**Self-driving lint vacuum for spinning mills**

**Who needs it and why**
- Spinning mills, where cotton fly settles on the aisle floors all shift.
- Staff sweep by hand now. Fly left lying gets back into the yarn and is a fire risk.

**What it does**
- Drives the aisles by itself, sucks up fly, filters the air it blows out, and returns to charge.
- One person empties it without tools.

**Targets**
- Swept width: at least 400 mm
- Suction: 6 kPa
- Lint payload: 10 kg
- Speed: 1 m/s
- Run time: 3 hours per charge
- Floor: 8° ramps and 15 mm steps
- Size: at most 1,150 mm long, 620 mm wide and 1,450 mm high
- Mass, empty: at most 170 kg
- Staff will push it by hand: 200 N forwards, about 1.15 m above the floor

**Surroundings**
- Loose fibre everywhere. It winds round anything that turns and blocks openings.
- Static charge must drain to the floor.
- People walk in the same aisles. ISO 3691-4 applies, with detection of people to PL d and a stop button on each side.

**Must fit**
- The mill's 24 V charging stations: two sprung contacts, 70 mm apart and 200 mm above the floor, 25 A.

**Volume and maker**
- 100 a year.
- The maker is a sheet-metal and welding shop with some machining.
- No hard moulds for large covers.
- Its welded frames hold their fixing points to about 1 mm, and are not machined afterwards.

# The design

**1. Loads to design for**

I size at the limit: 170 kg plus 10 kg of lint, with half on the drive wheels, so 440 N on each drive wheel and each caster.
- Ramp: 180 × 9.81 × sin 8° = 246 N, plus about 35 N rolling drag. At a wheel radius of 100 mm that is 14 N m each.
- Stopping at 1.5 m/s² while running down the ramp: 246 + 270 = 516 N, or 26 N m each.

**2. Lint is caught before the fan**

A fan ahead of the collector would be simpler to pipe, but fibre would wind onto its impeller. So the air goes from nozzle to mesh basket, pleated filter, HEPA cartridge and then fan.
- The basket's windows hold about 0.25 m² of mesh.
- I expect about 40 l/s. In a 41 mm bore (1,320 mm²) that is 30 m/s, which keeps tufts moving.
- The fan is a 700 W brushless unit. Its 126 mm impeller at 17,000 rpm has a tip speed of 112 m/s. Half of 1.2 × 112² is 7.5 kPa.
- Basket and filters sit in two 345 mm drums on the deck. Their lids close with toggle latches, so emptying needs no tool.

**3. A nozzle that floats and has no brush**

A brush roll would wind up with fibre. A nozzle fixed to the body would hit a 15 mm step or leave a gap over hollows. This one swings on two 5 mm stainless arms, 280 mm long from pin to nozzle, and rides on two rollers.
- It drops 10 mm and rises 24 mm.
- Its ends are skids with 20° ramps. The pins sit only 45 mm above the floor, so the backward push of a step has a short lever and the ramp's lift wins.
- Two springs press it down: 0.44 N/mm × 27 mm = 12 N each.
- The rear lip wipes. The front lip has four gates, 22 mm high, for tufts. With the gaps under the lips the inlet is 4,600 mm², so air enters at 8.7 m/s.

**4. Two drives side by side in a narrow body**

Motor, brake and encoder are 140 mm long. From the drive bracket to the centreline there are 155 mm, so an in-line drive leaves 15 mm for its reducer. I stand the motor upright on a right-angle 30:1 reducer. Belts or chains would be open to fly.
- 3,000 rpm / 30 on a 200 mm wheel gives 1.05 m/s.
- 1.27 N m × 30 × 0.9 = 34 N m rated, against 26 needed. The reducer is good for 90 N m and the motor peaks at 68.
- The 1.5 N m brake holds 45 N m at the wheel.
- The wheel's middle is 22.5 mm outside the outer 6205 bearing, and the bearings are 24 mm apart. At 530 N, from the 60% found below, the outer one carries 530 × 46.5 / 24 = 1,030 N, against a rating of 14 kN.
- The axle floats in the reducer with 0.15 mm play, so the bearings alone carry the wheel.
- Each bracket sits on two dowels, one in a slot, with two of its four screws in 10 mm holes. That takes up 1 mm of weld scatter along the pads. Across their faces it needs shims, which aren't in the model yet.

**5. Casters on a rocking beam**

With two casters fixed to the frame, an uneven floor would unload a drive wheel. A folded 5 mm beam carries both and rocks 3° each way on a 12 mm pin, between rubber buffers. Each caster is rated for 100 kg and carries 45.

**6. Seeing people, and stopping**

One scanner in the middle of the nose would see nothing beside the body. I hang one in each front corner, scanning below 200 mm. The strip close along each side stays hidden from them and is left to the switching edges.
- Stopping takes 0.1 s plus the ramp: 0.105 + 1.05² / 3 = 0.47 m, inside a 0.8 m field.
- Switching edges ring the body. Astern, speed is held to 0.1 m/s. With 0.04 s for the edge to act, that stops within 8 mm of its 14 mm stroke.
- Safety encoders watch the ramp. The brakes close at standstill.

**7. Power and a closed electrics bay**

- 860 W mean draw × 3 h = 2,580 Wh. The battery is LiFePO4, 25.6 V × 120 Ah = 3,072 Wh, and slides out behind a side door.
- The electronics lie on one plate above the frame. A filter fan blows the bay through, so fly is kept out.
- Cables pass through brush grommets. Battery leads are 25 mm². The fan's two cables unplug at the column's shoulder.
- Charge drains from the tank through filter carrier, motor plate, a lead and the frame to a drag strap.

**8. A mast that can be pushed**

200 N at the top puts 200 × 0.355 = 71 N m into the mast's foot. A 2 mm shoulder plate alone would flex, so a gusset under each mast side spans from the column's front to a rear flange. The mast also carries touch panel, lidar and aerial.

**Making 100 a year**

- Frame: S235 box tube 30 × 30 × 2, sawn and welded with laser-cut plates.
- Covers, body and column: DC01 sheet, 1.2 to 2.5 mm, laser cut, folded or rolled, powder coated. Cut edges that hands meet are broken by 0.3 mm on the flat blank.
- Nozzle: 304 stainless, welded and passivated.
- Drums: rolled and seam welded, with spun bases.
- Lids and dome: vacuum formed, which needs no hard mould. Walls have 3° draft or more.
- Axles, housings and hubs: turned. Tyres are moulded onto the hubs.
- Thin sheet gets its threads from rivet nuts and clinch nuts.
- Bought: motors, reducers, fan, casters, battery, scanners, lidar, filters, basket, hoses, latches and switchgear.

**Assembly and service**

1. Weld and coat the frame. Bolt in the drive units, then the caster beam.
2. Slide in the battery. Fit skirts, side panel and door.
3. Fit corner brackets, suction pipe, nozzle, scanners and wheels.
4. Lower in the wired electronics plate, then the upper body onto four posts.
5. Screw on the column and set in the drums, basket, filters and lids.
6. Measure the earth path and prove every stop with the wheels raised.

Hatches under both drums and a panel in the tail reach the electronics.

**Check against the brief**

- Size: met, 1,044 × 556 × 1,292 mm over edges and aerial.
- Mass: met on an estimate of 130 to 150 kg. To be weighed.
- Swept width: met, 440 mm. About 58 mm along each wall stays unswept.
- Suction: to be tested.
- Speed: met, 1.05 m/s.
- Ramp: torque met. Grip is to be tested, as the drive wheels need a friction of at least 0.32 to climb, and more since the slope shifts load to the casters.
- 15 mm step: missed from a standstill. Both 75 mm casters square on need 1.33 times their load, 1,180 N, which the tyres cannot grip. Crossing at speed is to be tested. It needs 125 mm casters, which raise the beam and need more room to swivel. By the parts' masses the loaded robot's weight acts about 245 mm behind the axle, so the drive wheels carry 1 − 245 / 612 = 60%, not the half that I sized with; to be weighed. Square on, the push acts 62.5 − 15 = 48 mm above the tyres' footing and shifts 0.37 × 48 / 612 = 3% more of the weight to the casters. That takes a grip of 0.86 × 0.43 / 0.57 = 0.65, and a little more with the nose 15 mm up. The drive wheels themselves need 0.62 at the edge; both are to be tested.
- Run time: not shown. It docks at 15% charge, which leaves 2,611 Wh: 1% over the estimated 2,580, and nothing for ageing. To be tested, and a larger battery worked out.
- Lint payload: the canister's base carries 10 kg: 1.1 kPa on 1.5 mm steel, 340 mm across, gives 18 MPa. The basket holds only 22 litres, so loose fly fills it well before that weight. Missed for loose lint. In there, 10 kg would be as dense as a pressed bale (455 kg/m³). Question to the buyer: may it be emptied at each full basket, or must we work out a larger collector?
- Hand push: the mast's own stresses are low: 71 N m on its 330 × 75 × 1.5 mm box is 2 MPa. The column's foot, where 200 × 0.605 = 121 N m goes into four M6 screws, is the weak spot. The 2 mm deck's bending there has to be worked out. It and the stiffness are to be tested.
- Emptying: met, without tools. The basket must be lifted until its bar is about 1.25 m up.
- Exhaust filtering and static: to be tested.
- Winding fibre: the drive axles have shrouds. The casters and nozzle rollers have no thread guards yet, and need them before release.
- ISO 3691-4 and PL d: parts chosen to suit, to be validated. A stop button is on each side. Open: the edges lie 345 mm up, so no safety device astern detects a person lying down. A rear scanner or a lower edge must be added.
- Charging station: pitch, height and current met. Voltage is open: the battery's eight cells need about 29 V to fill, and there is no step-up charger. Question to the buyer: what voltage do the stations give? The contacts lie 15 mm behind the tail edge's face, so docking is to be tested. A full charge takes about 5 hours.
- Maker's limits: met for moulds. Holes of 6 mm would give the skirts' M5 screws only 0.5 mm each way, less than the frame's scatter. So both skirts and the side panel have 8 mm holes: (8 − 5) / 2 = 1.5 mm, enough for a point that is 1 mm off both along and up (1.4 mm). Flanged button screws, 11.8 mm across the head, cover them and stay clear of the door's seam. The deck's M8 bolts have only 1 mm in their 10 mm holes, which must grow to 11 mm, with washers.

Other trade-offs: turning on the spot sweeps a radius of about 0.75 m, so in narrow aisles it must back out slowly. The lidar's view astern is largely blocked by the housing behind it.

To the buyer: the model that follows still has the small casters. They hold up its release, as do the missing thread guards, the missing detection astern, and your answers on the basket and the stations' voltage.

design.py (build123d, millimetres) builds the pieces and their assembly, and ends with product, the parts list, where each made piece names the folder of its shop programs. Its other words: bodies: what moves as one, the first standing still; joins: how the copies of a body hold; joints: a tree, each at 0 in the pose drawn; after: joints that move first; holds_by: the pair that keeps a setting, or hand, or load; stops: copies that meet at the end of a range; couples: gears, screws, belts and cables; followers: pushed along until they touch; rolls: how it runs on the floor; springs: their two ends; cables: drawn only; order: each copy with the way it comes from, and how far; show: about six seconds of the product at work; along: threaded on before the wire is fixed; pushed: stays until it is moved on; slings: cloth or cord fast to two bodies; carries: the load of its use; yearly: how many are made in a year; spec: the ratings, loads, sizes and flows of such a product; drives: what moves each axis; tools: tool points with their payload; unit: two parts of one bought reducer or screw. Part 1 of 5:

FILE: design.py
"""Autonomous lint vacuum robot for spinning mills. The hose end (-x) leads; the drive axle is x = 0."""

import math
from collections import Counter
from functools import cache

from build123d import *


# Body
NOSE_X, TAIL_X, HALF_WIDTH, NOSE_R = -310, 678, 250, 75
CHASSIS_Z, CHASSIS_T, CHASSIS_LIP = 342, 2.5, 27
CHASSIS_TOP = CHASSIS_Z + CHASSIS_T
DECK_Z, DECK_T = 555, 2
COVER_T, COVER_R = 1.2, 2
EDGE_BREAK, BLANK_R = 0.3, 0.8  # on the cut edges and corners of the panels that a hand meets
WRAP_H, REAR_LIP = DECK_Z - DECK_T - CHASSIS_Z, 25
BUMPER_Z, BUMPER_H, BUMPER_OUT = 362, 34, 28
# Two safety edges ring the body, corners included. Their dead plugs meet over the axle, where the body never moves sideways,
# and nothing but the stop buttons stands within their stroke
BUMPER_STROKE, BUMPER_CHAMBER, BUMPER_PLUG, BUMPER_LEAD_X, BUMPER_LEAD_HOLE = 14, 16, 10, 16, 8
BUMPER_RAIL_H, BUMPER_RAIL_T, BUMPER_RAIL_END, TAIL_RAIL_L = 20, 3, 660, 440
LEDGE_IN, LEDGE_TAIL, LEDGE_GAP, BAY_GASKET = 33, 24, 4, (10, 6)  # the body's ledge closes the electrics bay on a gasket
SERVICE_Z, SERVICE_OPENING, SERVICE_PANEL, SERVICE_PITCH = 470, (380, 120), (420, 156), (200, 138)
GRILLE, GRILLE_CUT, BAY_FAN_Y, BAY_FAN_DEPTH, BAY_OUTLET_Y = 105, 92, 70, 40, 180
PANEL_HOLE = 22.3  # IEC 60947-5-1 mounting hole for 22 mm devices
STOP_AT, BEACON_AT, DISPLAY_AT, CAMERA_Z = (580, 485), (-210, 110), (-217, -170), 470
CLEAR = {3: 3.4, 4: 4.5, 5: 5.5, 6: 6.6, 8: 9}  # ISO 273, medium
CLINCH_HOLE, WASHER_T = {4: 5.4, 5: 6.4}, 0.5
RIVET_HOLE, RIVET_L = {4: 6, 5: 7, 6: 9}, {4: 10, 5: 12, 6: 14}  # rivet nuts give thin sheet its threads

# Frame
TUBE, TUBE_WALL, TUBE_R = 30, 2, 4
RAIL_Y, FLOOR_Z, PLATE_T = 140, 70, 8
FRAME_Y, RAIL_Z = RAIL_Y + TUBE / 2, CHASSIS_Z - TUBE / 2
LEG_XS, POST_XS = (-120, 120, 535), (-15, 625)
CROSS_ZS = (260, FLOOR_Z + TUBE / 2, FLOOR_Z + TUBE / 2)  # the first clears the nozzle's hose
PAD_X, PAD_W, PAD_Z, PAD_H, PAD_PITCH = 90, 30, 168, 96, 33
STAY_XS, STAY_Z, STAY_H, STAY_FLANGE, STAY_HOLES = (109, 524), 222, 56, 39, (12, 31)
POST_CAP, BRIDGE_Z, BRIDGE_END = 40, 153, 655
BRIDGE_TOP = BRIDGE_Z + PLATE_T
REAR_STAY_L, REAR_STAY_H, REAR_STAY_PITCH, REAR_STAY_HOLE_Z = 100, 26, 84, 16
GROMMET_HOLE, LEAD_HOLE, CHASSIS_WINDOW = 36, 25, (315, 480, 230)
MOTOR_WAYS, SCANNER_WAYS, REAR_WAYS = ({s: (x, s * y) for s in (-1, 1)} for x, y in ((0, 24), (-235, 185), (585, 197)))
SONAR_WAY = (328, 197)
CABLE_WAYS = [*MOTOR_WAYS.values(), *SCANNER_WAYS.values(), *REAR_WAYS.values(), SONAR_WAY]

# Skirt
SKIRT_Y, SKIRT_FRONT, SKIRT_REAR, SKIRT_TOP, SKIRT_CORNER = 240, -220, 676, 340, 80
SKIRT_IN = SKIRT_Y - COVER_T
STAY_L, NOZZLE_RELIEF = SKIRT_IN - FRAME_Y, 8
ARCH_R, SEAM_X, SEAM = 115, 129, 2
CASTER_NOTCH_X, CASTER_NOTCH_Z = 590, 108
SCANNER_NOTCH_X, SCANNER_NOTCH_Y, SCANNER_NOTCH_Z = -128, 173, 144
HINGE_X, HINGE_Y, HINGE_ZS, HINGE_GAP = 651.5, -241, (140, 285), 3.5
DOOR_TOP, DOOR_LIP, LATCH_X, SONAR_X = 338, 14, 172, 390
LATCH_FLATS, LATCH_PLAY = 20, 0.4  # the play takes four coats of powder
STIFFENER_XS, STIFFENER_ZS, STIFFENER = (195, 630), (180, 280), (48, 24, 10)  # over the flanges, crown, depth
SKIRT_SCREW_XS, PANEL_SCREW_XS, END_SCREW_YS = (-100, 105), (160, 390, 620), (-110, 110)
SKIRT_HOLE, SKIRT_FLANGE = 8, 11.8  # the holes take up the scatter of the welded frame, and the M5 screws' flanges cover them
REAR_CORNER_Y = 218  # the rear skirt is screwed on close to its corners, for the door hangs on one of them
REAR_SCREW_YS = (-REAR_CORNER_Y, *END_SCREW_YS, REAR_CORNER_Y)
REAR_SONAR_Y, REAR_SONAR_Z, ISOLATOR_AT, ISOLATOR_PITCH = 185, 260, (-92, 266), 70
POCKET_W, POCKET_H, POCKET_DEPTH, POCKET_BRIM = 96, 64, 18, 15  # the isolator's knob stays 22 mm behind the tail edge's face
ISOLATOR_X = SKIRT_REAR - POCKET_DEPTH
CHARGE_Z, CHARGE_PITCH, CHARGE_SCREW_PITCH, CHARGE_BLOCK = 200, 70, 140, (160, 56, 12)
CONTACT_D, CONTACT_H, CONTACT_SUNK, CONTACT_STUD = 40, 8, 5, 28
NUT_H, LUG_T, LUG_L, LUG_BARREL = 6.8, 1.5, 23, 5  # each lug lies between two M8 nuts
CONTACT_SEAT, CONTACT_HOLE, CHARGE_BLOCK_R = CONTACT_D + 0.4, 8.4, 8

# Drive; sizes along the axle run outward from the bracket's outer face
WHEEL_D, WHEEL_W, RIM_D, TYRE_R = 200, 50, 170, 8
AXLE_Z, BRACKET_Y = WHEEL_D / 2, FRAME_Y + PLATE_T
WHEEL_IN, WEB_IN, WEB_OUT, RIM_BORE = 32, 55, 77, 156
WHEEL_OUT = WHEEL_IN + WHEEL_W
SPOKES, SPOKE_W, WINDOW_IN, WINDOW_OUT, WINDOW_R = 5, 15, 22, 46, 4.5
BEARING_BORE, BEARING_D, BEARING_W, BEARING_ZS = 25, 52, 15, (3, 27)  # 6205-2RS, C3 for the tight seats
BEARING_END = BEARING_ZS[1] + BEARING_W
PILOT_D, PILOT_L, FLANGE_D, FLANGE_T, HOUSING_D, HOUSING_L, FLANGE_PITCH = 62, 4, 98, 10, 68, 50, 60
SEAL_D, COLLAR_D, SEAT_D, AXLE_IN, AXLE_STEP, AXLE_OUT = 47, 32, 20, -50, -2, 75.5
BORE_GROOVE, AXLE_GROOVE = (55, 2.15), (23.9, 1.3)  # DIN 472 and DIN 471: diameter, width
KEY_W, KEY_SUNK, KEY_TOP, WHEEL_KEY_L = 6, 3.5, 12.8, 20  # DIN 6885
KEYWAYS = ((-28, 32), (70, 28))  # middle, length; the wheel's runs out of the axle's end
DOWEL_SLOT, WIDE_HOLE = (8, 6.05), 10  # the slot and the two M8 holes beside it (ISO 273, coarse) take up the scatter of the welded pads
PILOT_PLAY, SEAT_PLAY, BEARING_SEAT, JOURNAL_D = 0.04, 0.02, BEARING_D - 0.02, BEARING_BORE + 0.01  # seats 52 N7 and 25 k6
END_THREAD, END_DRILL, END_WASHER = 18, 24, (30, 4)
SHROUD_D, SHROUD_SEAT, SHROUD_LIP, SHROUD_BORE, SHROUD_GRIP = 80, 12, 4, 36, HOUSING_D - 0.1
SPACER_D, SPACER_BORE, SPACER_L = 32, BEARING_BORE + 0.2, BEARING_ZS[1] - BEARING_ZS[0] - BEARING_W
MOTOR_AT, MOTOR_FOOT, MOTOR_W, MOTOR_PCD, RATIO = -72, 65, 60, 70, 30  # 60 mm servo flange; the motor lifts off inboard of the rail
STATOR_L, BRAKE_L, ENCODER_L, ENCODER_SOCKET, SET_SCREW_AT = 85, 32, 23, 8, -18
FLOAT_PLAY, BRACKET_WINDOW = 0.15, (116, 44)  # the axle floats in the reducer's hollow shaft, driven by its key

# Casters and their beam
CASTER_X, CASTER_Y, CASTER_D, CASTER_TRAIL, CASTER_H = 612, 180, 75, 25, 102
CASTER_HOLES = (60, 80)  # caster plate standard, M8
BEAM_W, BEAM_H, BEAM_L, BEAM_T, PIVOT_Z, PIVOT_D = 98, 40, 460, 5, 127, 12
PIVOT_BLOCK, PIVOT_SCREWS, PIVOT_COUNTERBORE, PIVOT_DOWEL_HOLE, BUFFER_Y, BUSH_D = (83.2, 60, 40), (50, 38), (16, 8.5), 6.1, 100, 16
PIVOT_BUSH = BUSH_D + 0.04, PIVOT_D + 0.1, 20, (22, 2)  # outside, bore, length, flange

# Front corners: bracket sizes run outward along the diagonal from the scanner's axis
SCANNER_X, SCANNER_Y, SCANNER_TOP = -184, 214, 256  # the cases stay 16 mm behind the side edge's face; they scan under 200 mm, ISO 3691-4
SCANNER_W, SCANNER_R, SCANNER_CASE, SCANNER_H = 80, 22, 44, 86  # the smallest case of type 3, IEC 61496; the bracket takes one to 95 high
CORNER_T, CORNER_W, CORNER_WEB, CORNER_TOE, CORNER_FOOT_Z, CORNER_SCREWS = 4, 60, -46, 14, 150, (-25, 17)
SHELF_T, SHELF_W, SCANNER_SCREW_PITCH, SCANNER_LEAD, SCANNER_PLUGS = 2.5, 70, 48, 13, 24
SHELF_SCREW_Z, SHELF_SCREW_Y, SHELF_SLOT = 279, 20, 9  # the slots level the scan plane across, and shims at a pair of the scanner's screws along
SPRING_ASIDE, SPRING_OUT = 17, 4  # the spring's sleeve swings astern as it rises; it clears the skirt's corner and stays below the guide's tip
SPRING_X, SPRING_Y = SCANNER_X + (SPRING_ASIDE - SPRING_OUT) * math.cos(math.radians(45)), SCANNER_Y + (SPRING_ASIDE + SPRING_OUT) * math.sin(math.radians(45))

# Nozzle
NOZZLE_X, NOZZLE_W, NOZZLE_L, NOZZLE_EAR, NOZZLE_TOP, NOZZLE_EDGE, NOZZLE_T = -160, 70, 440, 244, 48, 22, 2
NOZZLE_END_T, SKID_Z, SKID_FLAT, SKID_ANGLE = 3, 3, 20, 20  # the ends are skids that lead the lips up a 15 mm step, ahead or astern
ROLLER_D, ROLLER_W, ROLLER_BORE = 36, 11.6, 8.2
# Two arms carry it from pins set low behind the axle, so that a push on the skids lifts it; they lead a knock into the frame
ARM_X, ARM_Z, ARM_Y, ARM_T, ARM_EYE, ARM_PIN, ARM_BORE = LEG_XS[1], 45, 117, 5, 15, 10, 14
ARM_BUSH = ARM_BORE + 0.08, ARM_PIN + 0.2, 7.6, (20, 1.8)
ARM_LUG_W, ARM_LUG_L = 26, FLOOR_Z - ARM_Z
ARM_STOP, ARM_STOP_GAP = (LEG_XS[0] + TUBE / 2 + ARM_LUG_L, FLOOR_Z + ARM_LUG_W / 2), 3  # a screw in each front lug; the lugs take a knock from the side
ARM_SLOT = 13  # round the M8 stop screw; it takes up the scatter of the welded lugs
LEG_FOOT = Vector(ARM_X - LEG_XS[0] + TUBE / 2, FLOOR_Z - ARM_Z)
NOZZLE_DROP = 2  # degrees: the rollers follow a hollow 10 mm deep, and rise 24 mm until the hood meets the front legs
NOZZLE_RISE = round(math.degrees(math.atan(LEG_FOOT.Y / LEG_FOOT.X) - math.asin((NOZZLE_TOP - ARM_Z) / LEG_FOOT.length)), 2)
SLEEVE_D, SLEEVE_BORE, SLEEVE_L, GUIDE_D, GUIDE_L, GUIDE_NOSE = 22, 18, 12, 12, 60, 1.5
SPRING_D, SPRING_WIRE, SPRING_L, SPRING_FREE, SPRING_COILS = 17, 1.4, CORNER_FOOT_Z - NOZZLE_TOP, 129, 20
# The rear lip wipes the floor, and a lip closes each skid. The front lip's gates, as high as the hood's edge, open 60% of its length to tufts:
# 4600 mm2 in all, 8.7 m/s at 40 l/s. If they plug, 0.5 kPa of the fan's 6 folds the thin tongues between them inward
LIP_T, SOFT_LIP_T, LIP_TOP, LIP_GAP, GATES, GATE_FOOT, GATE_TOP = 3, 1.5, 44, 1, 4, 66, 30
END_LIP_TOP, END_LIP_HOLE = 38, 18
STRIP_H, LIP_SCREW_Z, LIP_SCREW_YS = 16, 33, (-195, -65, 65, 195)
OUTLET_L, CUFF_L = 50, 30

# Air ducts: 45 mm spigots throughout
DUCT_D, DUCT_WALL, HOSE_X, HOSE_D, HOSE_TOP = 45, 2, -250, 53, 925
CUFF_BORE, TIGHT_CUFF = 44.4, 42.5  # cuffs that are clipped or pulled off by hand, and the one that stays on the suction pipe
PIPE_Z, PIPE_RISE, PIPE_R, PIPE_ANGLE, PIPE_TOP = 200, 155, 100, 35, 620
PIPE_SLANT = (NOZZLE_X - HOSE_X - 2 * PIPE_R * (1 - math.cos(math.radians(PIPE_ANGLE)))) / math.sin(math.radians(PIPE_ANGLE))
PIPE_END = PIPE_TOP - PIPE_Z - PIPE_RISE - 2 * PIPE_R * math.sin(math.radians(PIPE_ANGLE)) - PIPE_SLANT * math.cos(math.radians(PIPE_ANGLE))
PIPE_FLANGE, PIPE_SCREW_Y = (66, 110, 3), 43
FLEX_Z, FLEX_TOP, CLIP_W = NOZZLE_TOP - NOZZLE_T + OUTLET_L - CUFF_L, PIPE_Z + CUFF_L, 9
INLET_Z, LINK_Z, LINK_FROM, LINK_TO, LINK_D = 996, 1095, 29, 228, DUCT_D - 0.1
ELBOW_R, INLET_END, DROP_X, SOCKET_DEPTH = 45, -120, -70, 25  # from the canister's axis
LINK_STAY_X, LINK_STAY_W, LINK_STAY_T, LINK_STAY_SCREW = 50, 60, 1.5, (70, 16)

# Canister and blue tank
CAN_X, TANK_X, DRUM_D, DRUM_H, DRUM_T = -15, 380, 345, 380, 0.8
DRUM_FLOOR, DRUM_FLANGE, DRUM_R, DRUM_BASE_T = 20, 16, 5, 1.5  # the bases bear 10 kPa with the nozzle blocked
TANK_H = 320  # short enough to lift out under the lidar shelf
TANK_Z = DECK_Z + DRUM_H - TANK_H
SEAT_RING_D, SEAT_RING_H, SEAT_RING_T, STAND_D, STAND_H = 336, 12, 1.5, 328, TANK_Z + DRUM_FLOOR - DECK_Z
HATCHES = {"front": (CAN_X, 220, 260), "rear": (TANK_X, 280, 316)}  # x, opening, cover: under the drums, to reach the electrics
HATCH_T = 1.5
SEAL_GAP, SEAL_H = 4, 5.5
LID_Z = DECK_Z + DRUM_H + SEAL_GAP
FOOT_ANGLES, FOOT_REACH, FOOT_SCREW, FOOT_W, FOOT_H, FOOT_T = (135, 225), 26, 16, 22, 34, 2
LID_T, LID_LEDGE, LID_DRAFT, CAN_TOGGLE, TANK_TOGGLE = 3, 180, 3, 96, 115
# Toggles: out from the drum's skin and up from the lid's ledge. The hook's pivot lies 2.3 mm inside the line from its bar to the lever's pivot
LEVER_PIVOT, HOOK_PIVOT, HOOK_BAR, HOOK_WIRE, HOOK_W, LEVER_W, LEVER_OPEN = (19.5, -58), (18, -76), (16.5, 11), 4, 22, 16, 75
SADDLE_W, SADDLE_T, SADDLE_TOP = 42, 1.5, -18
KEEPER_T, KEEPER_H, KEEPER_LIP, KEEPER_NOTCH, KEEPER_SCREW_Z, KEEPER_THREAD = 8, 30, (25, 15), 6.5, 19, 11
DEAD_CENTRE = 0.2  # the lid is drawn as deep in its seal as the toggles pull it at dead centre; it then rises by this much against the hooks
HEAD_SKIRT, HEAD_R, HEAD_H = 49, 164, 86
HEAD_TOP = LID_Z + HEAD_H + LID_T
DOME_Z, DOME_T, DOME_FLANGE, DOME_R, DOME_TOP_R, DOME_H, DOME_SCREW_R = HEAD_TOP + 1.6, 2.5, 149, 128, 104, 100, 142
THROAT_D, SCREEN_BORE, SCREEN_RING_D, SCREEN_RING_T, GASKET_T = 60, 100, 299, 2, 2
BASKET_D, BASKET_H, SCREEN_LID_D, SCREEN_LID_T, SCREEN_PILLAR_R = 300, 322, 320, 1.2, 105  # the lint stays in a basket that lifts out
MOTOR_PLATE_D, MOTOR_PLATE_T = 354, 3
GUARD_SLOT, GUARD_PITCH, GUARD_LENGTHS = 7, 10, (34, 55, 63, 63, 55, 34)  # 2070 mm2 before the fan's eye; ISO 13857 asks 20 mm behind such slots, and the blades lie 25 in
BLUE_SKIRT, BLUE_H = 17, 120
BLUE_Z = LID_Z + MOTOR_PLATE_T
BLUE_TOP = BLUE_Z + BLUE_H + LID_T
DOWN_X, DOWN_Z, DOWN_D = -122, LID_Z, 50  # the pipe ends flush with the motor plate, above the filter's flange
DOWN_L = BLUE_TOP + 1 - DOWN_Z
# The filter hangs in the tank, on a carrier that lies on the tank's two grips, and the motor plate's gasket closes on its flange
FILTER_GAP, FILTER_FLANGE, CARRIER, CARRIER_T, CARRIER_TAB = 7, (190, 5), (190, 256), 4, (78, 24)
FILTER_D, FILTER_L, FILTER_BORE, FILTER_GASKET = 150, 205, 110, (148, 128)
# The HEPA cartridge hangs inside it, flush in its flange, and lifts out by hand. A second gasket closes on it, and the suction draws it tighter
HEPA_D, HEPA_L, HEPA_BORE, HEPA_FLANGE, HEPA_GASKET = 100, 190, 64, (122, 3), (92, 72)
GRIP_T, GRIP_Y, GRIP_W, GRIP_SLOT, GRIP_SLOT_Y = 1.5, 117, 220, (96, 25), 147.5
GRIP_Z = LID_Z - FILTER_GAP - FILTER_FLANGE[1] - CARRIER_T
EARTH_AT, EARTH_T, SENSOR_AT, SENSOR_H = (-20, 112), 0.4, (122, -30), 30
EARTH_WAY, FRAME_EARTH_AT, EARTH_LUG_T, EARTH_LUG_L, EARTH_BARREL = (30, EARTH_AT[1]), (415, 50), 0.8, 16, 4
PILLAR_AT, PILLAR_D, PILLAR_THREAD, CLAMP_W, CLAMP_T = 78, 12, 14, 180, 3
PILLAR_L, PILLAR_DRILL = BLUE_H - CLAMP_T, PILLAR_THREAD + 5
FAN_H, FAN_RING_T, FAN_SEAT, FOAM_T, FAN_SHOULDER, FAN_BARREL = 107, 6, 5, 10, 50, 90
HANDLE_X, HANDLE_D, HANDLE_H, HANDLE_R, HANDLE_THREAD = 78, 16, 107, 55, 16
BOX_X, BOX_SIZE, BOX_WALL, BOX_SCREW_Y = 118, (54, 70, 75), 3, 25
BOX_GLAND_X, BOX_GLANDS = 6, ((55, 16), (27, 12))  # height, thread
COOLING_HOLE, VENT_CAP = 62, (120, 16)
# The working air leaves under the baffle (5650 mm2) and the motor's cooling air above it (3770 mm2)
EXHAUST_ANGLES, EXHAUST_ZS, EXHAUST_D = [90 + s * a for s in (-1, 1) for a in range(6, 73, 6)], (16, 30, 44, 86, 100), 10

# Blue housing and column
HOUSING_FRONT, HOUSING_REAR, HOUSING_Y, HOUSING_R, HOUSING_MOUTH, SHOULDER_Z = 15, 568, 240, 40, 178, 805
HOUSING_H = SHOULDER_Z - DECK_Z - COVER_T
HOUSING_SCREWS, HOUSING_TAB = [(x, s * 207) for x in (100, 470) for s in (-1, 1)], 44
HOUSING_WINDOW = 350, 190  # in its rear wall, which the column closes
VENT_X, VENT_Z, VENT_PITCH, VENT_L, VENT_ROW = 260, 776, 62, 46, 9
COLUMN_X, COLUMN_T, CAP_T, COLUMN_FOOT_T, COLUMN_WAY = 570, 1.5, 2, CHASSIS_T, (630, 0)
COLUMN_H = SHOULDER_Z - DECK_Z - CAP_T
COLUMN_FOOT_SCREWS, ACCESS_HOLE = [(x, s * 232) for x in (606, 660) for s in (-1, 1)], 14  # each under a plugged hole in the shoulder
BACK_SCREW_Y, COLUMN_SCREW_ZS = 236, (25, 124, 223)
MAST_FRONT, MAST_REAR, MAST_Y, MAST_TOP, MAST_VENT_Z = 595, 670, 165, 1160, 1122
BRACE_H = 50
MAST_H, CAP_WINDOW = MAST_TOP - SHOULDER_Z - CAP_T, (44, 180)
CROWN_REAR, CROWN_Y, CROWN_H, CROWN_R, AERIAL_SCREW_Y = 665, 130, 85, 18, 25
LAMP_AT, FAN_SOCKETS = (646, 203), ((589, -182, 22), (589, -212, 16))  # x, y, thread
SOCKET_L, PLUG_H = 12, 46
LIDAR_X, LIDAR_Z, LIDAR_SHELF_X, LIDAR_SHELF_Y, LIDAR_SCREW_Y = 523, 1192, 470, 110, 38
LIDAR_LEAD_Z, LIDAR_SHELF_SCREW_Z, LIDAR_SHELF_SCREW_YS = LIDAR_Z + 18, 1175, (-85, -40, 40, 85)
TOUCH_Z, TOUCH_DEPTH, TOUCH_CUT, TOUCH_SCREWS = 1030, 20, (240, 160), (260, 150)
CONTROL_Y, CONTROL_Z, CONTROL_DEPTH = 60, 880, 30  # reset button and key switch

# Battery and electronics
BATTERY_X, BATTERY, BATTERY_BACK, TRAY_T, TRAY_H, TRAY_FRONT = 328, (340, 300, 170), 153, 3, 35, -185
TRAY_Z, TRAY_W, TRAY_RETURN = FLOOR_Z + TUBE, 378, 17
# Two lugs on the battery run under the tray's returns, which hold it level until they meet the stop screws, 257 mm out
BATTERY_STOPS, BATTERY_LUG_Y = [(s * (TRAY_W / 2 - 10.5), -160) for s in (-1, 1)], 120
BATTERY_FRONT, FUSE_AT, FUSE_SIZE, FUSE_SCREW_Y = BATTERY_BACK - BATTERY[1], (-15, 70), (80, 36, 30), 25
PLUS_HOOD, BATTERY_SOCKET, BATTERY_PLUG_L = (-130, -90), (60, 110), 50  # along the battery's front
BATTERY_SCREWS, TRAY_LIP, STRAP_X, STRAP_T = [(s * 120, -15) for s in (-1, 1)], 25, 590, 3
PANEL_X, PANEL_SIZE, PANEL_T, PANEL_SCREWS = 315, (530, 350), 6, (506, 332)
PANEL_TOP = CHASSIS_TOP + PANEL_T
UNITS = {  # x, y, turn, length, width, height
    "servo driver": (110, 0, 90, 150, 97, 32), "wireless client": (122, 125, 0, 80, 50, 24), "computer": (290, 95, 0, 180, 125, 60),
    "inertial unit": (215, -15, 0, 40, 40, 20), "precharge": (295, -20, 90, 70, 40, 25),
    "wheel contactor": (365, -22, 90, 60, 56, 66), "fan contactor": (440, -22, 90, 60, 56, 66),
    "suction driver": (495, -115, 0, 120, 80, 40), "charge diode": (525, -28, 90, 54, 36, 25)}
SOCKETS = {  # on each unit's top
    "servo driver": {"plus": (-40, -38), "minus": (-20, -38), "bus": (20, -38), "logic plus": (-60, -38), "logic minus": (0, -38), "safety": (40, -38), "speed": (60, -38),
                     **{f"{what} {s}": (s * x, 38) for what, x in (("motor", 20), ("brake", 42), ("encoder", 62)) for s in (-1, 1)}},
    "wireless client": {"supply": (25, 15), "network": (25, -10), "aerial": (-20, 0)},
    "computer": {"plus": (44, -50), "minus": (61, -50), "io": (78, -50), "bus": (-78, -50), "inertial": (-62, -50), "network": (-78, 50),
                 "scanner -1": (-46, -50), "scanner 1": (-46, 50), "camera": (-30, -50), "lidar": (78, 50), "panel": (60, 50), "battery": (-14, -50), "vacuum": (42, 50)},
    "inertial unit": {"usb": (0, 0)}, "precharge": {"in": (-24, 0), "wheel contactor": (-8, 0), "fan contactor": (8, 0), "control": (24, 0)}, "charge diode": {"in": (17, 0), "out": (-17, 0)},
    **dict.fromkeys(("wheel contactor", "fan contactor"), {"in": (-15, 15), "out": (15, -15), "precharge": (-15, -15), "coil": (18, 15)}),
    "suction driver": {"plus": (50, 30), "minus": (-50, 30), "control": (10, 30), "phases": (30, -30), "hall": (5, -30)}}
UNIT_EAR, UNIT_FOOT = 7, 4.5
DIN_X, DIN_Y, DIN_L, DIN_H = 285, -110, 230, 7.5  # EN 60715 rail, 35 x 7.5
RELAY_X, PLUS_X, MINUS_X = 208, 275, 345
BOARD_T, BOARD_Z, BOARD_EDGE = 1.6, CHASSIS_TOP + 16, 4
IO_AT, IO_SIZE, CONVERTER_AT, CONVERTER_SIZE = (490, 58), (100, 70), (490, 132), (80, 46)
IO_PLUGS = {name: (-35 + 14 * k, y) for y, row in (
    (27, ("computer", "display", "side sonar 1", "side sonar -1", "rear sonar 1", "rear sonar -1")),
    (-27, ("relay", "suction", "beacon", "lamp -1", "lamp 1", "supply"))) for k, name in enumerate(row)}
CONVERTER_PLUGS = {"in": (-33, 0), "out": (33, 0)}

SIDES = (-1, 1)


def grid(dx, dy, x=0, y=0):
    """The four corners of a hole pattern."""
    return [(x + i * dx / 2, y + k * dy / 2) for i in SIDES for k in SIDES]


def polar(r, angles, x=0, y=0):
    return [(x + r * math.cos(math.radians(a)), y + r * math.sin(math.radians(a))) for a in angles]


def folded(plane, corners, t, r):
    """Section of a sheet t thick that lies to the left of the path through corners; r: the inside radius, or one for each bend."""
    path = [Vector(p) for p in corners]
    ways = [(b - a).normalized() for a, b in zip(path, path[1:])]
    left = [Vector(-w.Y, w.X) for w in ways]
    back = [path[0] + left[0] * t, *(p + (a + b) * (t / (1 + a.dot(b))) for p, a, b in zip(path[1:], left, left[1:])), path[-1] + left[-1] * t]
    bends = list(zip(r if isinstance(r, list) else [r] * len(ways), (a.cross(b).Z > 0 for a, b in zip(ways, ways[1:]))))
    with BuildSketch(plane) as section:
        with BuildLine():
            FilletPolyline(*path, radius=[inside + t * outer for inside, outer in bends])
            FilletPolyline(*back, radius=[inside + t * (not outer) for inside, outer in bends])
            Line(path[0], back[0])
            Line(path[-1], back[-1])
        make_face()
    return section.sketch


def outline(points, plane=Plane.XZ):
    """A closed outline; on XZ it is the half section (r, z) of a round piece."""
    with BuildSketch(plane) as section:
        with BuildLine():
            Polyline(*points, close=True)
        make_face()
    return section.sketch


def holes(plane, spots, d, reach=10):
    """Round holes in the piece being built, reach to each side of plane."""
    with BuildSketch(plane) as circles:
        with Locations(*spots):
            Circle(d / 2)
    extrude(circles.sketch, amount=reach, both=True, mode=Mode.SUBTRACT)


def windows(plane, spots, width, height, r, reach=10):
    """Windows with round corners; with r half the height they are slots."""
    with BuildSketch(plane) as shapes:
        with Locations(*spots):
            SlotOverall(width, height) if 2 * r == height else RectangleRounded(width, height, r)
    extrude(shapes.sketch, amount=reach, both=True, mode=Mode.SUBTRACT)


def slab(width, depth, z0, z1, r=0, at=(0, 0), plane=Plane.XY, mode=Mode.ADD):
    with BuildSketch(plane.offset(z0)) as shape:
        with Locations(at):
            RectangleRounded(width, depth, r) if r else Rectangle(width, depth)
    extrude(shape.sketch, amount=z1 - z0, mode=mode)


def boss(d, z0, z1, spots=((0, 0),), plane=Plane.XY, mode=Mode.ADD):
    with BuildSketch(plane.offset(z0)) as circles:
        with Locations(*spots):
            Circle(d / 2)
    extrude(circles.sketch, amount=z1 - z0, mode=mode)


def hexagon(across, z0, z1, mode=Mode.ADD):
    with BuildSketch(Plane.XY.offset(z0)) as shape:
        RegularPolygon(across / 2, 6, major_radius=False)
    extrude(shape.sketch, amount=z1 - z0, mode=mode)


def ring(outside, bore, length):
    with BuildPart() as piece:
        with BuildSketch():
            Circle(outside / 2)
            Circle(bore / 2, mode=Mode.SUBTRACT)
        extrude(amount=length)
    return piece.part


def is_cut(face, t):
    """A cut face is no wider than its sheet is thick."""
    return 2 * face.area < t * sum(edge.length for edge in face.edges())


def round_corners(piece, t):
    """Rounds the blank's corners and reliefs in the sheet piece being built, t thick."""
    normals = {}
    for face in piece.faces().filter_by(lambda face: is_cut(face, t)):
        for edge in face.edges():
            normals.setdefault(edge, []).append(face.normal_at(edge @ 0.5))
    fillet([edge for edge, pair in normals.items() if len(pair) == 2 and pair[0].get_angle(pair[1]) > 1], BLANK_R)


def break_edges(piece, t, size):
    """Chamfers both rims of each cut in the sheet piece being built; holes for screws, nuts and panel devices stay square. With size 0 it is left as cut."""
    if size:
        uses = Counter(edge for face in piece.faces() if not is_cut(face, t) for edge in face.edges())
        chamfer([edge for edge, count in uses.items() if count == 1 and not (edge.is_closed and 2 * edge.radius < LEAD_HOLE)], size)


def side_plane(y):
    """An upright plane at y, with x and z as its coordinates."""
    return Plane.XZ.offset(-y)


# ---------------------------------------------------------------- frame

FRONT_TUBE_X = SKIRT_FRONT + COVER_T + TUBE / 2
RAIL_X = FRONT_TUBE_X + TUBE / 2
TUBE_LENGTHS = {
    "rail": POST_XS[1] + TUBE / 2 - RAIL_X, "front tube": 2 * FRAME_Y, "cross tube": 2 * RAIL_Y - TUBE, "leg": CHASSIS_Z - TUBE - FLOOR_Z,
    "sill": LEG_XS[2] - LEG_XS[1] - TUBE, "strut": CHASSIS_Z - TUBE - BRIDGE_TOP, "post": DECK_Z - DECK_T - PLATE_T - CHASSIS_TOP}


def box_tube(name):
    with BuildPart() as tube:
        with BuildSketch():
            RectangleRounded(TUBE, TUBE, TUBE_R)
            RectangleRounded(TUBE - 2 * TUBE_WALL, TUBE - 2 * TUBE_WALL, TUBE_R - TUBE_WALL, mode=Mode.SUBTRACT)
        extrude(amount=TUBE_LENGTHS[name])
        if name == "front tube":
            holes(Plane.YZ.offset(-TUBE / 2), [(0, FRAME_Y + y) for y in END_SCREW_YS], RIVET_HOLE[5], 2 * TUBE_WALL)
    return tube.part


def make_rail():
    return box_tube("rail")


def make_front_tube():
    return box_tube("front tube")


def make_cross_tube():
    return box_tube("cross tube")


def make_leg():
    return box_tube("leg")


def make_sill():
    return box_tube("sill")


def make_strut():
    return box_tube("strut")


def make_post():
    return box_tube("post")


def make_post_cap():
    with BuildPart() as cap:
        slab(POST_CAP, POST_CAP, 0, PLATE_T, 4)
        holes(Plane.XY, [(0, 0)], 8)
    return cap.part


def make_drive_pad():
    with BuildPart() as pad:
        slab(PAD_W, PAD_H, 0, PLATE_T, 2)
        holes(Plane.XY, [(0, s * PAD_PITCH) for s in SIDES], 8)
        holes(Plane.XY, [(0, 0)], 6)
    return pad.part


def make_arm_lug():
    with BuildPart() as lug:
        boss(ARM_LUG_W, 0, PLATE_T)
        slab(ARM_LUG_W, ARM_LUG_L, 0, PLATE_T, at=(0, ARM_LUG_L / 2))
        holes(Plane.XY, [(0, 0)], 8)
    return lug.part


def corner_place(side):
    """Origin on a corner scanner's axis at the floor, x outward along the diagonal."""
    return Pos(SCANNER_X, side * SCANNER_Y, 0) * Rot(0, 0, 180 - side * 45)


CORNER_SCREW_SPOTS = [tuple((corner_place(s) * Pos(CORNER_SCREWS[0], k * CORNER_SCREWS[1])).position)[:2] for s in SIDES for k in SIDES]


def make_chassis_plate(edge_break=EDGE_BREAK):
    t, rear, nose, half = CHASSIS_T, SKIRT_REAR - COVER_T, NOSE_X + COVER_T + 1, HALF_WIDTH - COVER_T - 1
    lip_from, lip_to, relief, notch, screw_z = -125, 650, 6, 8, RAIL_Z - CHASSIS_Z
    with BuildPart() as plate:
        with BuildSketch() as front:
            with Locations((nose, 0)):
                Rectangle(lip_from - relief - nose, 2 * half, align=(Align.MIN, Align.CENTER))
            fillet(front.vertices().group_by(Axis.X)[0], NOSE_R - COVER_T - 1)
            with Locations((lip_from, 0)):
                Rectangle(4 * relief, 2 * (SKIRT_IN - notch))
        extrude(amount=t)
        extrude(folded(Plane.YZ.offset(lip_from), [(SKIRT_IN, -CHASSIS_LIP), (SKIRT_IN, t), (-SKIRT_IN, t), (-SKIRT_IN, -CHASSIS_LIP)], t, t), amount=lip_to - lip_from)
        extrude(folded(Plane.XZ, [(rear, -CHASSIS_LIP), (rear, t), (lip_to - 20, t)], t, t), amount=SKIRT_IN - notch, both=True)
        windows(Plane.XY, [(CHASSIS_WINDOW[0], 0)], *CHASSIS_WINDOW[1:], 20)
        holes(Plane.XY, CABLE_WAYS, GROMMET_HOLE)
        holes(Plane.XY, [(NOZZLE_X, 0)], DUCT_D + 3)
        holes(Plane.XY, CORNER_SCREW_SPOTS, CLEAR[6] + 0.8)
        holes(Plane.XY, grid(*PANEL_SCREWS, PANEL_X) + [(NOZZLE_X, s * PIPE_SCREW_Y) for s in SIDES], RIVET_HOLE[5])
        for s in SIDES:
            holes(side_plane(s * SKIRT_IN), [(x, screw_z) for x in SKIRT_SCREW_XS + PANEL_SCREW_XS * (s > 0)], RIVET_HOLE[5])
        holes(Plane.YZ.offset(rear), [(y, screw_z) for y in REAR_SCREW_YS], RIVET_HOLE[5])
        round_corners(plate, t)
        break_edges(plate, t, edge_break)
    return plate.part


def make_skirt_stay():
    with BuildPart() as stay:
        extrude(folded(Plane.XY, [(0, 0), (0, -STAY_L), (STAY_FLANGE, -STAY_L)], CHASSIS_T, CHASSIS_T), amount=STAY_H / 2, both=True)
        holes(side_plane(-STAY_L), [(x, 0) for x in STAY_HOLES], RIVET_HOLE[5])
    return stay.part


def make_rear_stay():
    """An angle that lies on the caster bridge behind a strut, and reaches out to the rear skirt's corner; a hole at each end makes it fit either side."""
    web = SKIRT_REAR - COVER_T - POST_XS[1] - TUBE / 2
    with BuildPart() as stay:
        extrude(folded(Plane.XZ, [(-web, 0), (0, 0), (0, REAR_STAY_H)], CHASSIS_T, CHASSIS_T), amount=REAR_STAY_L / 2, both=True)
        holes(Plane.YZ, [(s * REAR_STAY_PITCH / 2, REAR_STAY_HOLE_Z) for s in SIDES], RIVET_HOLE[5])
    return stay.part


def make_battery_tray(edge_break=EDGE_BREAK):
    t, half, back = TRAY_T, TRAY_W / 2, BATTERY_BACK + TRAY_T
    section = [(TRAY_RETURN - half, TRAY_H), (-half, TRAY_H), (-half, 0), (half, 0), (half, TRAY_H), (half - TRAY_RETURN, TRAY_H)]
    with BuildPart() as tray:
        extrude(folded(side_plane(back - 4 * t), section, t, t), amount=back - 8 * t - TRAY_FRONT)
        extrude(folded(Plane.YZ, [(TRAY_FRONT + t, -TRAY_LIP), (TRAY_FRONT + t, 0), (back, 0), (back, TRAY_H)], t, t), amount=half - TRAY_RETURN - 4 * t, both=True)
        windows(Plane.XY, [(0, 0)], 280, 200, 20)
        holes(Plane.XY.offset(TRAY_H), BATTERY_STOPS, 5)
        holes(side_plane(TRAY_FRONT), BATTERY_SCREWS, RIVET_HOLE[6])
        round_corners(tray, t)
        break_edges(tray, t, edge_break)
    return tray.part


def make_caster_bridge(edge_break=EDGE_BREAK):
    front = LEG_XS[2] + TUBE / 2
    with BuildPart() as bridge:
        slab(BRIDGE_END - front, 2 * FRAME_Y + 16, 0, PLATE_T, 4, ((front + BRIDGE_END) / 2 - CASTER_X, 0))
        holes(Plane.XY, grid(*PIVOT_SCREWS) + [(0, s * BUFFER_Y) for s in SIDES], 8)
        holes(Plane.XY, [(0, 0)], 6)
        break_edges(bridge, PLATE_T, edge_break)
    return bridge.part


# ---------------------------------------------------------------- drives

def drive_place(side):
    """Origin on the axle in the bracket's outer face, z outward, y up."""
    return Plane((0, side * BRACKET_Y, AXLE_Z), x_dir=(-side, 0, 0), z_dir=(0, side, 0)).location


def motor_place(side):
    """Origin in the motor's flange face, z up the motor, y inboard."""
    return drive_place(side) * Pos(0, MOTOR_FOOT, MOTOR_AT) * Rot(-90, 0, 0)


BRACKET_SCREWS = grid(2 * PAD_X, 2 * PAD_PITCH, 0, PAD_Z - AXLE_Z)
BRACKET_DOWELS = [(s * PAD_X, PAD_Z - AXLE_Z) for s in SIDES]
FLANGE_SCREWS = grid(FLANGE_PITCH, FLANGE_PITCH)
MOTOR_SCREWS = polar(MOTOR_PCD / 2, range(45, 360, 90))


def make_drive_bracket():
    half, top, waist, foot = PAD_X + 12, PAD_Z - AXLE_Z + PAD_H / 2, 18, FLANGE_D / 2
    with BuildPart() as bracket:
        with BuildSketch(Plane.XY.offset(-PLATE_T)) as plan:
            Polygon((-foot + 8, -foot), (foot - 8, -foot), (half, waist), (half, top), (-half, top), (-half, waist), align=None)
            fillet(plan.vertices(), 8)
        extrude(amount=PLATE_T)
        holes(Plane.XY, [(0, 0)], PILOT_D)
        windows(Plane.XY, [(0, top - 16 - BRACKET_WINDOW[1] / 2)], *BRACKET_WINDOW, 12)
        holes(Plane.XY, FLANGE_SCREWS, CLEAR[6])
        holes(Plane.XY, BRACKET_SCREWS[:2], CLEAR[8])
        holes(Plane.XY, BRACKET_SCREWS[2:], WIDE_HOLE)
        holes(Plane.XY, BRACKET_DOWELS[:1], 6)
        windows(Plane.XY, BRACKET_DOWELS[1:], *DOWEL_SLOT, DOWEL_SLOT[1] / 2)
    return bracket.part


def make_bearing_housing():
    pilot, bore, seal, body = (PILOT_D - PILOT_PLAY) / 2, BEARING_SEAT / 2, SEAL_D / 2, HOUSING_D / 2
    groove, clip = BORE_GROOVE[0] / 2, BEARING_ZS[0]
    with BuildPart() as housing:
        revolve(outline([(bore + 0.5, -PILOT_L), (pilot - 0.5, -PILOT_L), (pilot, 0.5 - PILOT_L), (pilot, 0), (FLANGE_D / 2, 0), (FLANGE_D / 2, FLANGE_T),
                         (body, FLANGE_T), (body, HOUSING_L - 1), (body - 1, HOUSING_L), (seal + 0.5, HOUSING_L), (seal, HOUSING_L - 0.5), (seal, BEARING_END),
                         (bore, BEARING_END), (bore, clip), (groove, clip), (groove, clip - BORE_GROOVE[1]), (bore, clip - BORE_GROOVE[1]), (bore, 0.5 - PILOT_L)]), Axis.Z)
        holes(Plane.XY, FLANGE_SCREWS, CLEAR[6], FLANGE_T)
    return housing.part


def make_axle():
    seat, journal, collar, groove, clip = (SEAT_D - SEAT_PLAY) / 2, JOURNAL_D / 2, COLLAR_D / 2, AXLE_GROOVE[0] / 2, BEARING_ZS[0]
    stub = (SEAT_D - FLOAT_PLAY) / 2
    with BuildPart() as axle:
        revolve(outline([(0, AXLE_IN), (stub - 1, AXLE_IN), (stub, AXLE_IN + 1), (stub, AXLE_STEP), (journal - 0.5, AXLE_STEP), (journal, AXLE_STEP + 0.5),
                         (journal, clip - AXLE_GROOVE[1]), (groove, clip - AXLE_GROOVE[1]), (groove, clip), (journal, clip), (journal, BEARING_END),
                         (collar - 0.5, BEARING_END), (collar, BEARING_END + 0.5), (collar, WEB_IN), (seat, WEB_IN), (seat, AXLE_OUT - 0.5), (seat - 0.5, AXLE_OUT),
                         (4, AXLE_OUT), (4, AXLE_OUT - END_THREAD), (3.4, AXLE_OUT - END_THREAD), (3.4, AXLE_OUT - END_DRILL), (0, AXLE_OUT - END_DRILL - 1.2)]), Axis.Z)
        with BuildSketch(side_plane(SEAT_D / 2 - KEY_SUNK)):
            for middle, length in KEYWAYS:
                with Locations((0, middle)):
                    SlotOverall(length, KEY_W, rotation=90)
        extrude(amount=-KEY_W, mode=Mode.SUBTRACT)
    return axle.part


def make_bearing_spacer():
    return ring(SPACER_D, SPACER_BORE, SPACER_L)


def make_thread_shroud():
    grip = SHROUD_GRIP / 2
    with BuildPart() as shroud:
        revolve(outline([(grip + 0.5, -SHROUD_SEAT), (SHROUD_D / 2, -SHROUD_SEAT), (SHROUD_D / 2, SHROUD_LIP), (SHROUD_BORE / 2, SHROUD_LIP),
                         (SHROUD_BORE / 2, 0), (grip, 0), (grip, 0.5 - SHROUD_SEAT)]), Axis.Z)
    return shroud.part


def spoke_window():
    """One of the openings between the spokes, about +x."""
    with BuildSketch() as window:
        Circle(WINDOW_OUT)
        Circle(WINDOW_IN, mode=Mode.SUBTRACT)
        with PolarLocations(0, SPOKES, 180 / SPOKES):
            Rectangle(WINDOW_OUT + 5, SPOKE_W, align=(Align.MIN, Align.CENTER), mode=Mode.SUBTRACT)
        Polygon((0, 0), *polar(2 * WINDOW_OUT, (-180 / SPOKES, 180 / SPOKES)), align=None, mode=Mode.INTERSECT)
        fillet(window.vertices().filter_by(lambda v: abs(v.Y) > 1), WINDOW_R)
    return window.sketch


def make_wheel_hub():
    rim, dish, bore = RIM_D / 2, RIM_BORE / 2, SEAT_D / 2
    window = spoke_window()
    with BuildPart() as hub:
        revolve(outline([(bore + 0.5, WEB_IN), (dish, WEB_IN), (dish, WHEEL_IN), (rim, WHEEL_IN), (rim, WHEEL_OUT), (dish + 2, WHEEL_OUT),
                         (dish - 6, WEB_OUT), (bore, WEB_OUT), (bore, WEB_IN + 0.5)]), Axis.Z)
        with BuildSketch(Plane.XY.offset(WEB_IN)):
            with PolarLocations(0, SPOKES, -90):
                add(window)
            Rectangle(KEY_W, KEY_TOP, align=(Align.CENTER, Align.MIN))
        extrude(amount=WEB_OUT - WEB_IN, mode=Mode.SUBTRACT)
    return hub.part


def make_tyre():
    with BuildPart() as tyre:
        with BuildSketch(Plane.XZ) as section:
            with Locations((RIM_D / 2, WHEEL_IN)):
                Rectangle((WHEEL_D - RIM_D) / 2, WHEEL_W, align=Align.MIN)
            fillet(section.vertices().group_by(Axis.X)[-1], TYRE_R)
        revolve(axis=Axis.Z)
    return tyre.part


def make_end_washer():
    return ring(END_WASHER[0], CLEAR[8], END_WASHER[1])


def make_reducer_case():
    with BuildPart() as case:
        slab(80, 80, -PLATE_T - 14, -PLATE_T, 6)
        boss(PILOT_D - PILOT_PLAY, -PLATE_T, 3 - PLATE_T)
        boss(76, MOTOR_AT - 37, -PLATE_T - 14)
        slab(MOTOR_W, MOTOR_W, 0, MOTOR_FOOT, 4, (0, -MOTOR_AT), Plane.XZ.rotated((180, 0, 0)))
        boss(35.1, MOTOR_AT - 17, 0, mode=Mode.SUBTRACT)
        boss(50.2, -45.1, -34.9, mode=Mode.SUBTRACT)
        boss(30.1, -MOTOR_FOOT, -10, [(0, MOTOR_AT)], Plane.XZ, Mode.SUBTRACT)
        holes(side_plane(MOTOR_FOOT), [(0, MOTOR_AT)], 50.02, 4)
        holes(side_plane(MOTOR_FOOT), [(x, MOTOR_AT + z) for x, z in MOTOR_SCREWS], 5, 12)
        holes(Plane.XY.offset(-PLATE_T), FLANGE_SCREWS, 6, 14)
        boss(8, 0, 40, [(MOTOR_FOOT + SET_SCREW_AT, MOTOR_AT)], Plane.YZ, Mode.SUBTRACT)  # a hexagon key reaches the set screw
    return case.part


def make_reducer_output():
    with BuildPart() as shaft:
        boss(35, MOTOR_AT - 16.9, -6)
        boss(50, -45, -35)  # the planet carrier, which the case's bearings locate
        boss(SEAT_D, AXLE_IN - 3, 0, mode=Mode.SUBTRACT)
        slab(KEY_W, KEY_TOP, AXLE_IN, 0, at=(0, KEY_TOP / 2), mode=Mode.SUBTRACT)
    return shaft.part


def make_reducer_input():
    with BuildPart() as hub:
        boss(30, 17.7 - MOTOR_FOOT, -5)
        boss(14, -31, 0, mode=Mode.SUBTRACT)
        slab(5, 9.3, -31, 0, at=(0, 9.3 / 2), mode=Mode.SUBTRACT)
        boss(6, 0, 20, [(0, SET_SCREW_AT)], Plane.YZ, Mode.SUBTRACT)
    return hub.part


def motor_barrel(z0, z1):
    """The servo's square section, its corners cut back for the flange screws."""
    with BuildSketch(Plane.XY.offset(z0)) as section:
        Rectangle(MOTOR_W, MOTOR_W)
        chamfer(section.vertices(), 18)
    extrude(section.sketch, amount=z1 - z0)

def make_motor_stator():
    with BuildPart() as stator:
        slab(MOTOR_W, MOTOR_W, 0, 8, 3)
        boss(50, -3, 0)
        motor_barrel(8, STATOR_L)
        slab(20, 12, 58, 76, 2, (0, MOTOR_W / 2 + 4))
        boss(37, 12, STATOR_L - 8, mode=Mode.SUBTRACT)
        holes(Plane.XY, [(0, 0)], 14.06, STATOR_L)
        holes(Plane.XY, MOTOR_SCREWS, CLEAR[5])
    return stator.part


def make_motor_rotor():
    with BuildPart() as rotor:
        boss(14, -30, STATOR_L + BRAKE_L + 12)
        boss(36, 12.2, STATOR_L - 8.2)
        slab(5, 9, -28, -6, at=(0, 4.5))
    return rotor.part


def make_motor_brake():
    with BuildPart() as brake:
        motor_barrel(0, BRAKE_L)
        slab(14, 10, 8, 22, 2, (0, MOTOR_W / 2 + 3))
        holes(Plane.XY, [(0, 0)], 14.4, BRAKE_L)
    return brake.part


def make_motor_encoder():
    with BuildPart() as encoder:
        boss(56, 0, ENCODER_L)
        fillet(encoder.edges().sort_by(Axis.Z)[-1], 4)
        for s in SIDES:  # one socket for the servo driver, one for the safety relay
            slab(12, 16, 3, 17, 2, (s * ENCODER_SOCKET, MOTOR_W / 2))
        holes(Plane.XY, [(0, 0)], 14.4, 14)
    return encoder.part


def make_key(keyway, length):
    """Shorter than its keyway, it has one square end."""
    with BuildPart() as key:
        with BuildSketch(Plane.XZ):
            SlotOverall(keyway, KEY_W, rotation=90)
            with Locations((0, (length - keyway) / 2)):
                Rectangle(2 * KEY_W, length, mode=Mode.INTERSECT)
        extrude(amount=-KEY_W)
    return key.part


def make_circlip(outside, bore, t):
    with BuildPart() as clip:
        add(ring(outside, bore, t))
        slab(4, outside / 2, 0, t, at=(0, -outside / 2), mode=Mode.SUBTRACT)
    return clip.part


# ---------------------------------------------------------------- casters

def make_caster_beam(edge_break=EDGE_BREAK):
    half = BEAM_W / 2
    with BuildPart() as beam:
        extrude(folded(Plane.XZ, [(-half, BEAM_H), (-half, 0), (half, 0), (half, BEAM_H)], BEAM_T, BEAM_T), amount=BEAM_L / 2, both=True)
        holes(Plane.XY, [p for s in SIDES for p in grid(*CASTER_HOLES, 0, s * CASTER_Y)], CLEAR[8])
        holes(Plane.YZ, [(0, PIVOT_Z - CASTER_H)], PIVOT_D, BEAM_W)
        holes(Plane.XY, [(STRAP_X - CASTER_X, 0)], 5)
        round_corners(beam, BEAM_T)
        break_edges(beam, BEAM_T, edge_break)
    return beam.part


def make_pivot_block():
    with BuildPart() as block:
        slab(*PIVOT_BLOCK[:2], -PIVOT_BLOCK[2], 0)
        holes(Plane.YZ, [(0, PIVOT_Z - BRIDGE_Z)], BUSH_D, PIVOT_BLOCK[0])
        holes(Plane.XY, grid(*PIVOT_SCREWS), CLEAR[8], PIVOT_BLOCK[2])
        holes(Plane.XY.offset(-PIVOT_BLOCK[2]), grid(*PIVOT_SCREWS), *PIVOT_COUNTERBORE)
        holes(Plane.XY, [(0, 0)], PIVOT_DOWEL_HOLE, BRIDGE_Z - PIVOT_Z)
    return block.part


def flanged_bush(outside, bore, length, flange):
    with BuildPart() as bush:
        revolve(outline([(bore / 2, -length), (outside / 2 - 0.5, -length), (outside / 2, 0.5 - length), (outside / 2, 0), (flange[0] / 2, 0),
                         (flange[0] / 2, flange[1]), (bore / 2, flange[1])]), Axis.Z)
    return bush.part


def make_pivot_bush():
    return flanged_bush(*PIVOT_BUSH)


def make_caster_plate():
    with BuildPart() as plate:
        slab(CASTER_HOLES[0] + 18, CASTER_HOLES[1] + 20, CASTER_H - 4, CASTER_H, 8)
        boss(62, CASTER_H - 11, CASTER_H - 4)
        boss(16, CASTER_H - 20, CASTER_H - 11)
        boss(26, CASTER_H - 23, CASTER_H - 20)
        holes(Plane.XY.offset(CASTER_H), grid(*CASTER_HOLES), CLEAR[8])
    return plate.part


def make_caster_fork():
    top, axle = CASTER_H - 11.1, (CASTER_TRAIL, CASTER_D / 2)
    with BuildPart() as fork:
        boss(64, top - 8.8, top)
        for y in (-17, 20):
            extrude(outline([(-24, top - 4), (axle[0] - 9, axle[1] - 8), (axle[0] + 10, axle[1] - 8), (axle[0] + 10, axle[1] + 12), (24, top - 4)], side_plane(y)), amount=3)
        boss(12, -23, 23, [axle], Plane.XZ)
        holes(Plane.XY.offset(top), [(0, 0)], 16.1)
    return fork.part


def make_caster_wheel():
    with BuildPart() as wheel:
        boss(CASTER_D, -15, 15)
        fillet(wheel.edges().filter_by(GeomType.CIRCLE), 4)
        boss(26, -16.8, 16.8)
        holes(Plane.XY, [(0, 0)], 12.1, 20)
    return wheel.part


def make_buffer():
    with BuildPart() as buffer:
        boss(30, -40, 0)
        boss(8, 0, 12)
    return buffer.part


# ---------------------------------------------------------------- skirt

STAY_SCREW_XS = [STAY_XS[0] + STAY_HOLES[0], *(x + STAY_HOLES[1] for x in STAY_XS)]
REAR_SCREWS = [*((y, RAIL_Z) for y in REAR_SCREW_YS), *((s * REAR_CORNER_Y, BRIDGE_TOP + REAR_STAY_HOLE_Z) for s in SIDES)]
CHARGE_SCREWS, ISOLATOR_SCREWS = [(s * CHARGE_SCREW_PITCH / 2, CHARGE_Z) for s in SIDES], [(s * ISOLATOR_PITCH / 2, 0) for s in SIDES]


def make_front_skirt(edge_break=EDGE_BREAK):
    end, shoulder, t = SEAM_X - SEAM / 2, SKIRT_Y - SKIRT_CORNER, COVER_T
    plan = [(end, SKIRT_Y), (SKIRT_FRONT + SKIRT_CORNER, SKIRT_Y), (SKIRT_FRONT, shoulder), (SKIRT_FRONT, -shoulder), (SKIRT_FRONT + SKIRT_CORNER, -SKIRT_Y), (end, -SKIRT_Y)]
    notch, axle = SCANNER_NOTCH_Z - FLOOR_Z, Axis((0, 0, AXLE_Z - FLOOR_Z), (0, 1, 0))
    arch = [(0, t), (ARCH_R + edge_break + t, t), (ARCH_R, -edge_break), (ARCH_R, edge_break - t), (ARCH_R + edge_break + t, -2 * t), (0, -2 * t)]
    with BuildPart() as skirt:
        extrude(folded(Plane.XY, plan, t, COVER_R), amount=SKIRT_TOP - FLOOR_Z)
        slab(-2 * SKIRT_FRONT, 2 * HALF_WIDTH, 0, NOZZLE_RELIEF, at=(SKIRT_FRONT, 0), mode=Mode.SUBTRACT)
        for s in SIDES:
            edge = Vector(SKIRT_FRONT + SCANNER_NOTCH_Y - shoulder, s * SCANNER_NOTCH_Y)
            across = Vector(-10, s * 10)
            extrude(outline([edge + across, edge - across, (SCANNER_NOTCH_X, s * SCANNER_NOTCH_Y), (SCANNER_NOTCH_X, s * 2 * HALF_WIDTH)], Plane.XY.offset(notch)), amount=SKIRT_TOP, mode=Mode.SUBTRACT)
            holes(side_plane(s * SKIRT_Y), [(x, RAIL_Z - FLOOR_Z) for x in SKIRT_SCREW_XS] + [(STAY_SCREW_XS[0], STAY_Z - FLOOR_Z)], SKIRT_HOLE)
        holes(Plane.YZ.offset(SKIRT_FRONT), [(y, RAIL_Z - FLOOR_Z) for y in END_SCREW_YS], SKIRT_HOLE)
        round_corners(skirt, t)
        break_edges(skirt, t, edge_break)
        for s in SIDES:  # the wheel arches, with their rims broken alike
            revolve(outline([(r, s * (SKIRT_Y + y)) for r, y in arch], Plane.XY.offset(AXLE_Z - FLOOR_Z)), axle, mode=Mode.SUBTRACT)
    return skirt.part


def make_rear_skirt(edge_break=EDGE_BREAK):
    start, rear, z = HINGE_X + HINGE_GAP, Plane.YZ.offset(SKIRT_REAR), -CASTER_NOTCH_Z
    with BuildPart() as skirt:
        extrude(folded(Plane.XY, [(start, -SKIRT_Y), (SKIRT_REAR, -SKIRT_Y), (SKIRT_REAR, SKIRT_Y), (start, SKIRT_Y)], COVER_T, COVER_R), amount=SKIRT_TOP + z)
        holes(rear, [(y, h + z) for y, h in REAR_SCREWS], SKIRT_HOLE)
        holes(rear, [(s * REAR_SONAR_Y, REAR_SONAR_Z + z) for s in SIDES], PANEL_HOLE)
        windows(rear, [(ISOLATOR_AT[0], ISOLATOR_AT[1] + z)], POCKET_W - 4, POCKET_H - 2, 10)
        holes(rear, [(s * CHARGE_PITCH / 2, CHARGE_Z + z) for s in SIDES], 30)
        holes(rear, [(y, h + z) for y, h in CHARGE_SCREWS], CLINCH_HOLE[5])
        round_corners(skirt, COVER_T)
        break_edges(skirt, COVER_T, edge_break)
    return skirt.part


def make_isolator_pocket():
    """A hat section behind the rear skirt's window; the origin lies in the isolator's seat."""
    half, brim, depth = POCKET_H / 2, POCKET_H / 2 + POCKET_BRIM, POCKET_DEPTH - COVER_T
    with BuildPart() as pocket:
        extrude(folded(Plane.YZ, [(brim, depth), (half, depth), (half, 0), (-half, 0), (-half, depth), (-brim, depth)], COVER_T, COVER_T), amount=POCKET_W / 2, both=True)
        holes(Plane.XY, [(0, 0)], 46)
        holes(Plane.XY, ISOLATOR_SCREWS, CLINCH_HOLE[5])
    return pocket.part


def side_sheet(side, edge_break):
    """The door (side -1) or the fixed panel (side 1); the origin lies in the outer face, at the lower edge."""
    start, end, lip_end, notch = SEAM_X + SEAM / 2, HINGE_X - HINGE_GAP, CASTER_NOTCH_X - 20, CASTER_NOTCH_Z - FLOOR_Z
    face = side_plane(COVER_T * (side < 0))
    with BuildPart() as sheet:
        extrude(outline([(start, 5), (CASTER_NOTCH_X, 5), (CASTER_NOTCH_X + 4, notch), (end, notch), (end, DOOR_TOP - FLOOR_Z), (start, DOOR_TOP - FLOOR_Z)], face), amount=COVER_T)
        extrude(folded(Plane.YZ.offset(start), [(0, 30), (0, 0), (-side * DOOR_LIP, 0)][::-side], COVER_T, COVER_R), amount=lip_end - start)
        holes(face, [(SONAR_X, STAY_Z - FLOOR_Z)], PANEL_HOLE)
        if side < 0:
            with BuildSketch(face):
                with Locations((LATCH_X, STAY_Z - FLOOR_Z)):
                    Circle(PANEL_HOLE / 2)
                    Rectangle(LATCH_FLATS + 0.3, 30, mode=Mode.INTERSECT)
            extrude(amount=10, both=True, mode=Mode.SUBTRACT)
        else:
            holes(face, [(x, RAIL_Z - FLOOR_Z) for x in PANEL_SCREW_XS] + [(x, STAY_Z - FLOOR_Z) for x in STAY_SCREW_XS[1:]], SKIRT_HOLE)
        round_corners(sheet, COVER_T)
        break_edges(sheet, COVER_T, edge_break)
    return sheet.part


def make_door(edge_break=EDGE_BREAK):
    return side_sheet(-1, edge_break)


def make_side_panel(edge_break=EDGE_BREAK):
    return side_sheet(1, edge_break)


def make_door_stiffener():
    brim, crown, depth = STIFFENER[0] / 2, STIFFENER[1] / 2, STIFFENER[2]
    with BuildPart() as hat:
        extrude(folded(Plane.YZ, [(0, brim), (0, crown), (depth, crown), (depth, -crown), (0, -crown), (0, -brim)], COVER_T, COVER_T), amount=STIFFENER_XS[1] - STIFFENER_XS[0])
    return hat.part
